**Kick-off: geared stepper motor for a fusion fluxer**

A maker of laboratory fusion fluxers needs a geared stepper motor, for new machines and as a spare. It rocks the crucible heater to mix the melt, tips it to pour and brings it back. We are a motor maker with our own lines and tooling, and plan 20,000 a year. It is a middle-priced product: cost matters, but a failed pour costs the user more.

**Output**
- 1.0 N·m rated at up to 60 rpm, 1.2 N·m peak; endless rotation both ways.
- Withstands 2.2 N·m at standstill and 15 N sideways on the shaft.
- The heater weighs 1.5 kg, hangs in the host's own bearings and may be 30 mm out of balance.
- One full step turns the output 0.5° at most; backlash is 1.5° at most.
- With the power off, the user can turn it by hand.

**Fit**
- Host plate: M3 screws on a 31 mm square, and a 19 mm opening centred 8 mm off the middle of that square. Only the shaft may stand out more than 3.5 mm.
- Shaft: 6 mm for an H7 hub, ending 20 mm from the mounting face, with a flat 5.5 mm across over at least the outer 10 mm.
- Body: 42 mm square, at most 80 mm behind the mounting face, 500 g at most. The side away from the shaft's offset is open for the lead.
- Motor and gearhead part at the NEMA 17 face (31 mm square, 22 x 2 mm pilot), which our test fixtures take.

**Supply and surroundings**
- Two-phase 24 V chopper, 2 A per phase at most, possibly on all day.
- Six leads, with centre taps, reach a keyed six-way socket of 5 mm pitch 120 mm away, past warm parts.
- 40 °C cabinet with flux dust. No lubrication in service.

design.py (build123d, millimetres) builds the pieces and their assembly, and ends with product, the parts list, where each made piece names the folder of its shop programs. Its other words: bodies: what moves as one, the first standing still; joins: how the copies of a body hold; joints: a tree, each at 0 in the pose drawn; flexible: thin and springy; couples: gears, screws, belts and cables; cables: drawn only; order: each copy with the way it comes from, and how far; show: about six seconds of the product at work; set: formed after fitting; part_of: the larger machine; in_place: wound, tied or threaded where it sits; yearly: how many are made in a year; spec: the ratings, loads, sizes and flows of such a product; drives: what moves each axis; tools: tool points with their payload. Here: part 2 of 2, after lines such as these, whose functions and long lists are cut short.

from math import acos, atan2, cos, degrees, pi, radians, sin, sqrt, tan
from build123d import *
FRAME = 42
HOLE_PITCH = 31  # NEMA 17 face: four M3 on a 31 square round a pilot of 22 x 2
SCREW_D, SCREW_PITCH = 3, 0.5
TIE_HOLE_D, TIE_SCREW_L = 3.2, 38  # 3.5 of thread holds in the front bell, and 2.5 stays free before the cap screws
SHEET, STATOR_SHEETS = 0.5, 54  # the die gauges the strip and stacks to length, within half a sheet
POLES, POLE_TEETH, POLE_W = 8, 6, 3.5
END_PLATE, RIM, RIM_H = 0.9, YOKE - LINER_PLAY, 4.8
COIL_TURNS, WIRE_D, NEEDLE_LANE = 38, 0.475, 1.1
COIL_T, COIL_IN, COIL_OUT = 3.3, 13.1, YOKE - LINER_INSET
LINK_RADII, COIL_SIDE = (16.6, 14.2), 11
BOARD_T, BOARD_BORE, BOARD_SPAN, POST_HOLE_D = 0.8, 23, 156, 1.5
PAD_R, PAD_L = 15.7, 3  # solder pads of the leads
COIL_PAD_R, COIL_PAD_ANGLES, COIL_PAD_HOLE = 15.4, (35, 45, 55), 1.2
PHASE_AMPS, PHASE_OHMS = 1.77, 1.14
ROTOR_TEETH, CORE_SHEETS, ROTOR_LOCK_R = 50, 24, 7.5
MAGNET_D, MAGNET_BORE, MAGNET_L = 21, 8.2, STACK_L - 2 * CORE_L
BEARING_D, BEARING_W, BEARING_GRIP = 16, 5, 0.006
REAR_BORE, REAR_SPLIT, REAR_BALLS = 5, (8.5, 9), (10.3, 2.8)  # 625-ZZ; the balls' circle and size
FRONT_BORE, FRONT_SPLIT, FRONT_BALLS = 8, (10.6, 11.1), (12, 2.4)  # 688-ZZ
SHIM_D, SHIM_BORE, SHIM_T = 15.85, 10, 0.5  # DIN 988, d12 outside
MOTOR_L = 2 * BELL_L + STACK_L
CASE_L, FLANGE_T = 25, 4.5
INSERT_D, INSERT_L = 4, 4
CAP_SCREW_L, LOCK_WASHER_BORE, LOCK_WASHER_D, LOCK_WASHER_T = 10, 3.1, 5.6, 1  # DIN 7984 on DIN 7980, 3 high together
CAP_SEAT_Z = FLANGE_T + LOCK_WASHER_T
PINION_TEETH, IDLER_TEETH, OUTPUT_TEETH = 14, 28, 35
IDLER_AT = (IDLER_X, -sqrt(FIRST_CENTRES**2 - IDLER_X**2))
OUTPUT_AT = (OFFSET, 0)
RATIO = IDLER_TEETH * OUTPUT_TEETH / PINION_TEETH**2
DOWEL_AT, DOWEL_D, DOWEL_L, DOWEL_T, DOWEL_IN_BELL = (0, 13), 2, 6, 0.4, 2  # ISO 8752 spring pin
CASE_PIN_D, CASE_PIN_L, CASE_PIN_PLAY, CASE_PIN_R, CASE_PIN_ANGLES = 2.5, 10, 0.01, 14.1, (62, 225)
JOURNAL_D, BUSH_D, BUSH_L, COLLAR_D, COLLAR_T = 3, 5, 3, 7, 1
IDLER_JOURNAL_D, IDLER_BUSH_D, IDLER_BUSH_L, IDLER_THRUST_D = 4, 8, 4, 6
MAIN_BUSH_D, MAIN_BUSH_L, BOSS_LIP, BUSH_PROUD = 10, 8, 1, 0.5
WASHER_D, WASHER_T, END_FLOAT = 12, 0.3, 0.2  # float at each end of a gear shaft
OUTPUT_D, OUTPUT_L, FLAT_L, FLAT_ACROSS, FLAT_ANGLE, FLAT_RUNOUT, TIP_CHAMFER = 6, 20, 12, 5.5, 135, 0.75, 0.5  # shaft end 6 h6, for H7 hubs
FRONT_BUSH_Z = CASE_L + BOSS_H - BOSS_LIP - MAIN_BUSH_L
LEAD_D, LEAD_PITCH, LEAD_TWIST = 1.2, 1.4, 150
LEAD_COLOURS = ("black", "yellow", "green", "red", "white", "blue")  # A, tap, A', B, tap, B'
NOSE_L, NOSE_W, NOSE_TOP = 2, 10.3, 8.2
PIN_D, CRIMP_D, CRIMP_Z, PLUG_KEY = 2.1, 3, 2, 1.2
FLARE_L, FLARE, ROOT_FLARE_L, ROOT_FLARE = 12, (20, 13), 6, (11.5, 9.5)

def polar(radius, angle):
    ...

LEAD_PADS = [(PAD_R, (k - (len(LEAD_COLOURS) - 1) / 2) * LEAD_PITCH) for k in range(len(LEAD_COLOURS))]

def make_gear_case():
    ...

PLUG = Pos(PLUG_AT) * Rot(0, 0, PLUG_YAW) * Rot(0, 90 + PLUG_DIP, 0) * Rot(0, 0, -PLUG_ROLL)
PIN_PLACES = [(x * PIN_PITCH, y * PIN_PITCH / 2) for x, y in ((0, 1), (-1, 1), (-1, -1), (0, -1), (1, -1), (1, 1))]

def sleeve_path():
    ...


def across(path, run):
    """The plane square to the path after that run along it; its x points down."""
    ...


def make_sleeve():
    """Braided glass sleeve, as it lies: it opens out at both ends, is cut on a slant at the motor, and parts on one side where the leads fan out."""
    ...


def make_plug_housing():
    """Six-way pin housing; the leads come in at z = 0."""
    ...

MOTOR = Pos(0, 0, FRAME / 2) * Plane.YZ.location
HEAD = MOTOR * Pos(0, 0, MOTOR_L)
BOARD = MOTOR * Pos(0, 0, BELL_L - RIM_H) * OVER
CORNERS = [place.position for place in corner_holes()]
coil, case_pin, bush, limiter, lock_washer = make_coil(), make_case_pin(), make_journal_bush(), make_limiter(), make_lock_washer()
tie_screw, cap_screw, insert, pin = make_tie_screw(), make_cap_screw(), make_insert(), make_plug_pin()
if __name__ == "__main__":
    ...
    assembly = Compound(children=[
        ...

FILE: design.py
        HEAD * make_gear_case(),  # Gear case-1
        *[HEAD * Pos(at) * limiter for at in CORNERS],  # Limiter
        *[HEAD * Pos(at) * Pos(0, 0, FLANGE_T) * lock_washer for at in CORNERS],  # Lock washer
        *[HEAD * Pos(at) * Pos(0, 0, CAP_SEAT_Z) * cap_screw for at in CORNERS],  # Cap screw
        *[HEAD * Pos(at) * Pos(0, 0, CASE_L) * insert for at in CORNERS],  # Insert
        Pos(0, 0, 0) * make_sleeve(),  # Sleeve-1
        PLUG * make_plug_housing(),  # Plug housing-1
        *[PLUG * Pos(at) * pin for at in PIN_PLACES],  # Plug pin
    ])


def copies(name, count, first=1):
    return [f"{name}-{k}" for k in range(first, first + count)]


def spot(place, *point):
    return [round(v, 3) for v in (place * Pos(*point)).position]


def course(place, *steps):
    """Points of a cable, each with its direction, given in the coordinates of place."""
    turn = Location((0, 0, 0), place.orientation)
    return [["frame", spot(place, *point), spot(turn, *way)] for point, way in steps]


def lead(k):
    """From its pad on the board through the grommet and the sleeve into its pin."""
    path, top = sleeve_path(), BOARD_T + LEAD_D / 2
    through = course(BOARD, *[((x, LEAD_PADS[k][1], top), (1, 0, 0)) for x in (PAD_R, FRAME / 2 + NOSE_L)])
    first, last, count = ROOT_FLARE_L + 2, path.length - FLARE_L, 16
    for step in range(count + 1):  # the row curls into a ring, which twists gently
        angle = 60 * (k - 1) + LEAD_TWIST * step / count
        through += course(across(path, first + (last - first) * step / count).location, ((*polar(LEAD_PITCH, angle), 0), (0, 0, 1)))
    return through + course(PLUG, *[((*PIN_PLACES[k], z), (0, 0, 1)) for z in (0, CRIMP_Z + 2)])


def magnet_wire(radius, start, end):
    """Over the coil ends, under the board, from one angle to another."""
    count, sense = max(1, round(abs(end - start) / 15)), 90 if end > start else -90
    angles = [start + (end - start) * k / count for k in range(count + 1)]
    z = (END_PLATE + COIL_T - RIM_H) / 2
    return {"d": WIRE_D, "finish": "copper", "through": course(BOARD, *[((*polar(radius, a), z), (*polar(1, a + sense), 0)) for a in angles])}


def coil_end(lane, start, pad):
    """Under the board to its plated hole, and up through it."""
    back = 1 if start > pad else -1
    radius = COIL_PAD_R + lane * (COIL_PAD_HOLE - WIRE_D) / 3
    wire = magnet_wire(radius, start, pad + 3 * back)
    wire["through"] += course(BOARD, *[((*polar(radius, pad + 0.9 * back), z), (0, 0, 1)) for z in (WIRE_D, BOARD_T)])
    return wire


def phase(poles, radius, pads):
    """The wires of both halves run from coil to coil, wound in turn right and left; the start of one and the finish of the other meet on the middle pad as the tap."""
    side = COIL_SIDE if poles[1] > poles[0] else -COIL_SIDE
    links = [magnet_wire(radius + half * WIRE_D, a + side, b - side) for half in (-0.55, 0.55) for a, b in zip(poles, poles[1:])]
    first, last = poles[0] - side, (poles[-1] + side + 180) % 360 - 180
    ends = ((1, first, pads[0]), (-1, first - side / 2, pads[1]), (-1, last - side / 2, pads[1]), (1, last, pads[2]))
    return links + [coil_end(*end) for end in ends]


def made(folder, material, finish):
    return {"folder": folder, "material": material, "finish": finish}


ALONG, BACK = [1, 0, 0], [-1, 0, 0]
STATOR = [*copies("Stator lamination", STATOR_SHEETS - 1), "Stator end lamination-1"]
CORES = [[*copies("Rotor lamination", CORE_SHEETS - 1, 1 + k * (CORE_SHEETS - 1)), f"Rotor end lamination-{k + 1}"] for k in (0, 1)]
TOOL_POINT = spot(HEAD, *OUTPUT_AT, CASE_L + OUTPUT_L - FLAT_L / 2)
SINTERED = "oil-filled sintered bronze"
# Clearance C3: the press fit and the warm stainless shaft both widen the inner rings
REAR_BEARING = {"bought": f"ball bearing 625-ZZ/C3, {REAR_BORE} x {BEARING_D} x {BEARING_W}", "material": "steel", "finish": "steel"}
FRONT_BEARING = {"bought": f"ball bearing 688-ZZ/C3, {FRONT_BORE} x {BEARING_D} x {BEARING_W}", "material": "steel", "finish": "steel"}
PLUG_UNIT = "keyed 6-way plug, 5 mm pitch, nylon housing with crimp pins, 5 A"
GEAR_STEEL, SHEET_STEEL = "case-hardening steel 16MnCr5", "electrical steel M400-50A"


def put(names, way=ALONG, travel=30):
    return {"put": names if isinstance(names, list) else [names], "from": way, "travel": travel}


def stack(name, sheets, way=ALONG):
    return {"group": name, "steps": [{"put": sheets[:1]}, *[put(sheet, way, 2) for sheet in sheets[1:]]]}


product = {
    "name": "Geared stepper motor",
    "yearly": 20000,
    "part_of": "fusion fluxer",
    "pieces": {
        "Rear bell": made("rear_bell", "aluminium A380", "aluminium"),
        "Front bell": made("front_bell", "aluminium A380", "aluminium"),
        "Stator lamination": made("stator_lamination", SHEET_STEEL, "black paint"),
        "Stator end lamination": made("stator_end_lamination", SHEET_STEEL, "black paint"),
        "Rear insulator": {**made("rear_insulator", "PA6-GF30", "white plastic"), "set": True},
        "Front insulator": made("front_insulator", "PA6-GF30", "white plastic"),
        "Terminal board": made("terminal_board", "FR4", "green plastic"),
        "Grommet": made("grommet", "PA6", "#55574a plastic"),
        "Rotor shaft": made("rotor_shaft", "stainless steel 303", "stainless steel"),  # non-magnetic
        "Rotor lamination": made("rotor_lamination", SHEET_STEEL, "steel"),
        "Rotor end lamination": made("rotor_end_lamination", SHEET_STEEL, "steel"),
        "Motor pinion": made("motor_pinion", GEAR_STEEL, "steel"),
        "Bearing plate": made("bearing_plate", "aluminium A380", "aluminium"),
        "Idler shaft": made("idler_shaft", GEAR_STEEL, "steel"),
        "Idler wheel": made("idler_wheel", GEAR_STEEL, "steel"),
        "Output shaft": made("output_shaft", "stainless steel 420", "stainless steel"),
        "Output gear": made("output_gear", GEAR_STEEL, "steel"),
        "Gear case": made("gear_case", "PBT-GF30", "#26292a plastic"),  # it doesn't swell in damp air, so the seats keep their grip and place
        "Limiter": made("limiter", "brass C360", "brass"),
        "Coil": {"bought": f"enamelled copper wire {WIRE_D} mm, class F (155 C), {COIL_TURNS} turns", "material": "copper", "finish": "copper", "grams": 4.8},
        "Magnet": {"bought": f"ring magnet N42SH {MAGNET_D} x {MAGNET_BORE} x {MAGNET_L:g}, axial, 150 C, supplied unmagnetised", "material": "steel", "finish": "nickel",
                   "grams": 6.6},
        "Bearing inner ring": REAR_BEARING,
        "Bearing outer ring": REAR_BEARING,
        "Front bearing inner ring": FRONT_BEARING,
        "Front bearing outer ring": FRONT_BEARING,
        "Journal bush": {"bought": f"{SINTERED} flanged bush {JOURNAL_D} x {BUSH_D} x {BUSH_L + COLLAR_T}, flange {COLLAR_D} x {COLLAR_T}", "material": "sintered bronze", "finish": "bronze"},
        "Idler bush": {"bought": f"{SINTERED} bush {IDLER_JOURNAL_D} x {IDLER_BUSH_D} x {IDLER_BUSH_L}, E7/r7", "material": "sintered bronze", "finish": "bronze"},
        "Output bush": {"bought": f"{SINTERED} bush {OUTPUT_D} x {MAIN_BUSH_D} x {MAIN_BUSH_L}, E7/r7", "material": "sintered bronze", "finish": "bronze"},
        "Case pin": {"bought": f"ISO2338 {CASE_PIN_D}x{CASE_PIN_L}"},
        "Shim": {"bought": f"shim ring DIN 988 {SHIM_BORE} x {BEARING_D} x {SHIM_T}", "material": "spring steel", "finish": "steel"},
        "Wave washer": {"bought": "wave washer 12 x 15.6 x 0.15 for bearing 625", "material": "spring steel", "finish": "blackened steel", "flexible": True},
        "Thrust washer": {"bought": f"shim ring DIN 988 {OUTPUT_D} x {WASHER_D} x {WASHER_T}", "material": "spring steel", "finish": "steel"},
        "Tie screw": {"bought": f"cross-recess pan head screw JIS B 1111 M3 x {TIE_SCREW_L} with locking patch", "material": "steel", "finish": "zinc steel",
                      "threads": [{"male": True, "d": SCREW_D, "pitch": SCREW_PITCH, "from": [0, 0, 0], "to": [0, 0, -TIE_SCREW_L]}]},
        "Cap screw": {"bought": f"low-head socket cap screw DIN 7984 M3 x {CAP_SCREW_L}", "material": "steel", "finish": "blackened steel",
                      "threads": [{"male": True, "d": SCREW_D, "pitch": SCREW_PITCH, "from": [0, 0, 0], "to": [0, 0, -CAP_SCREW_L]}]},
        "Lock washer": {"bought": "lock washer DIN 7980 M3", "material": "spring steel", "finish": "blackened steel"},
        "Spring pin": {"bought": f"spring pin ISO 8752 {DOWEL_D} x {DOWEL_L}", "material": "spring steel", "finish": "blackened steel"},
        "Insert": {"bought": f"INSERT M3x{INSERT_L}", "finish": "brass"},
        "Sleeve": {"bought": "braided glass-fibre sleeving, 6 mm bore", "material": "fabric", "finish": "#d2d0c8 plastic", "grams": 2.5},
        "Plug housing": {"bought": PLUG_UNIT, "material": "PA6", "finish": "white plastic", "grams": 1.6},
        "Plug pin": {"bought": PLUG_UNIT, "material": "brass", "finish": "brass", "grams": 0.2},
    },
    "bodies": {
        "frame": ["Rear bell-1"],
        "output": ["Output shaft-1", "Output gear-1", "Thrust washer-1"],
        "idler": ["Idler shaft-1", "Idler wheel-1"],
        "rotor": ["Rotor shaft-1", *CORES[0], *CORES[1], "Magnet-1", "Bearing inner ring-1", "Front bearing inner ring-1", "Motor pinion-1"],
    },
    "joins": [
        # The sheets interlock in the die, by pegs 0.02 larger than their pits; the half-shear station gives both one size
        *[[a, b, "press"] for sheets in (STATOR, *CORES) for a, b in zip(sheets, sheets[1:])],
        *[[sheet, "Rotor shaft-1", "press"] for sheet in CORES[0] + CORES[1]],
        *[[name, "Rotor shaft-1", "press"] for name in ("Bearing inner ring-1", "Front bearing inner ring-1")],
        *[[name, side, "tie"] for name in copies("Coil", POLES) for side in ("Rear insulator-1", "Front insulator-1")],
        ["Rear insulator-1", "Terminal board-1", "stake"],
        ["Motor pinion-1", "Rotor shaft-1", "press"],
        ["Idler wheel-1", "Idler shaft-1", "press"],
        ["Output gear-1", "Output shaft-1", "press"],
        *[[name, "Bearing plate-1", "press"] for name in (*copies("Journal bush", 2), *copies("Case pin", 2))],
        *[["Spring pin-1", name, "press"] for name in ("Bearing plate-1", "Front bell-1")],
        *[[name, "Gear case-1", "press"] for name in ("Idler bush-1", "Output bush-1", *copies("Limiter", 4))],
        *[[name, "Gear case-1", "press"] for name in copies("Insert", 4)],  # melted in
    ],
    "joints": [
        {"name": "output", "type": "hinge", "on": "frame", "moves": "output", "at": spot(HEAD, *OUTPUT_AT, FRONT_BUSH_Z), "axis": ALONG},
        {"name": "idler", "type": "hinge", "on": "frame", "moves": "idler", "at": spot(HEAD, *IDLER_AT, FRONT_BUSH_Z), "axis": ALONG},
        {"name": "rotor", "type": "hinge", "on": "frame", "moves": "rotor", "at": spot(MOTOR, 0, 0, MOTOR_L / 2), "axis": ALONG},
    ],
    "couples": [
        {"follows": "idler", "drive": "output", "ratio": -OUTPUT_TEETH / PINION_TEETH, "between": ["Idler shaft-1", "Output gear-1"]},
        {"follows": "rotor", "drive": "idler", "ratio": -IDLER_TEETH / PINION_TEETH, "between": ["Motor pinion-1", "Idler wheel-1"]},
    ],
    # 38 turns at 1.77 A hold 0.46 N m at the rotor and, running, pull out at 0.32; times 5, less 22% in teeth and bushes, that is 1.25. Standing, the output holds 2.3.
    # At 300 rpm the winding (8.4 mH at most) still gives 0.31 on 24 V, which is 1.21 at the output, so the rating keeps a fifth in reserve at full speed.
    "drives": [{"joint": "output", "by": [STATOR[CORE_SHEETS // 2], CORES[0][CORE_SHEETS // 2]], "rated": 1.0, "peak": 1.2, "speed": 360, "brake": False}],
    # The crucible heater, estimated: it hangs in the host's bearings, and 30 mm out of balance asks 0.45 N m, and 0.05 to speed up
    "tools": [{"on": "Output shaft-1", "at": TOOL_POINT, "payload_kg": 1.5}],
    # Supply: the host's two-phase bipolar chopper, 24 V, set to 1.77 A through each whole winding of 1.14 ohm; the taps stay open.
    # Phase A: plug pins 1 to 3, black, yellow (tap) and green leads, board pads 1 to 3, coils 1, 3, 5 and 7.
    # Phase B: plug pins 4 to 6, red, white (tap) and blue leads, board pads 4 to 6, coils 2, 4, 6 and 8.
    # Leads are 24 AWG (3.5 A, 125 C), pins 5 A. The rocking sensor and the stop are the host's; there is no brake, encoder or fan.
    "cables": [
        *[{"d": LEAD_D, "finish": f"{colour} plastic", "through": lead(k)} for k, colour in enumerate(LEAD_COLOURS)],
        *phase((0, 90, 180, 270), LINK_RADII[0], [-a for a in COIL_PAD_ANGLES]),
        *phase((135, 225, 315, 405), LINK_RADII[1], COIL_PAD_ANGLES[::-1]),
    ],
    "order": [
        {"put": ["Rear bell-1"]},
        put("Shim-1"),  # picked after the stator and the rotor are gauged
        put("Wave washer-1"),
        stack("stack", STATOR),
        {"group": "stator", "steps": [
            {"put": ["@stack"]}, put("Rear insulator-1", BACK), put("Front insulator-1"),
            {"put": copies("Coil", POLES), "in_place": "wound"}, put("Terminal board-1", BACK), put("Grommet-1", [0, -1, 0])]},
        put("@stator"),
        stack("rear core", CORES[0]),
        stack("front core", CORES[1], BACK),
        {"group": "rotor", "steps": [
            {"put": ["Rotor shaft-1"]}, put("@front core", BACK, 40), put("Magnet-1", BACK), put("@rear core", BACK),
            # Now the teeth of both cores are ground to ROTOR_D between the shaft's centres, true to its journals within 0.005, and washed
            put(["Bearing inner ring-1", "Bearing outer ring-1"], BACK), put(["Front bearing inner ring-1", "Front bearing outer ring-1"]), put("Motor pinion-1")]},
        put("@rotor", ALONG, 50),
        put("Front bell-1"),
        put(copies("Tie screw", 4), BACK, 45),  # the rotor is magnetised only now, in the closed motor
        {"group": "plate", "steps": [{"put": ["Bearing plate-1"]}, put([*copies("Journal bush", 2), *copies("Case pin", 2)]), put("Spring pin-1", BACK)]},
        put("@plate"),
        {"group": "idler", "steps": [{"put": ["Idler shaft-1"]}, put("Idler wheel-1", BACK)]},
        put("@idler"),
        {"group": "output", "steps": [{"put": ["Output shaft-1"]}, put("Output gear-1", ALONG, 40), put("Thrust washer-1", ALONG, 40)]},
        put("@output"),
        {"group": "case", "steps": [{"put": ["Gear case-1"]}, put(["Output bush-1", "Idler bush-1", *copies("Limiter", 4)], BACK), put(copies("Insert", 4))]},
        put("@case", ALONG, 50),  # the teeth are greased for life first; the bushes hold their own oil
        *[{"group": f"screw {k}", "steps": [{"put": [f"Cap screw-{k}"]}, put(f"Lock washer-{k}", BACK)]} for k in range(1, 5)],
        *[{"put": [f"@screw {k}"], "path": [[CAP_SCREW_L, 0, 0], [0, at.X, at.Y]]} for k, at in enumerate(CORNERS, 1)],
        {"put": ["Sleeve-1"], "in_place": "threaded"},  # captive on the leads, between grommet and plug
        put(["Plug housing-1", *copies("Plug pin", len(PIN_PLACES))], list(Plane(PLUG).z_dir)),  # the pins are crimped first, then latch in from behind
    ],
    "show": [{"move": {"output": angle}, "seconds": seconds} for angle, seconds in ((30, 0.5), (-30, 0.7), (30, 0.7), (-30, 0.7), (130, 1.6), (130, 0.5), (0, 1.3))],
    "spec": {
        "grams": 450,  # estimated: a 0.36 kg motor, the gearhead and the lead
        "volts": 24,
        "watts": round(2 * PHASE_AMPS**2 * PHASE_OHMS, 1),
        "mates": [["Gear case-1", f"holes {HOLE_PITCH}"], ["Front bell-1", "NEMA 17"]],
        "work": [{"drive": "rotor", "by": "motor", "out": "output", "travel": 360 / RATIO, "newtons": 1200, "rated": 320}],
        "loads": [{"joint": "output", "newton_metres": 2.2}, {"on": "Output shaft-1", "newtons": 15, "way": [0, 0, -1], "at": TOOL_POINT}],
    },
}
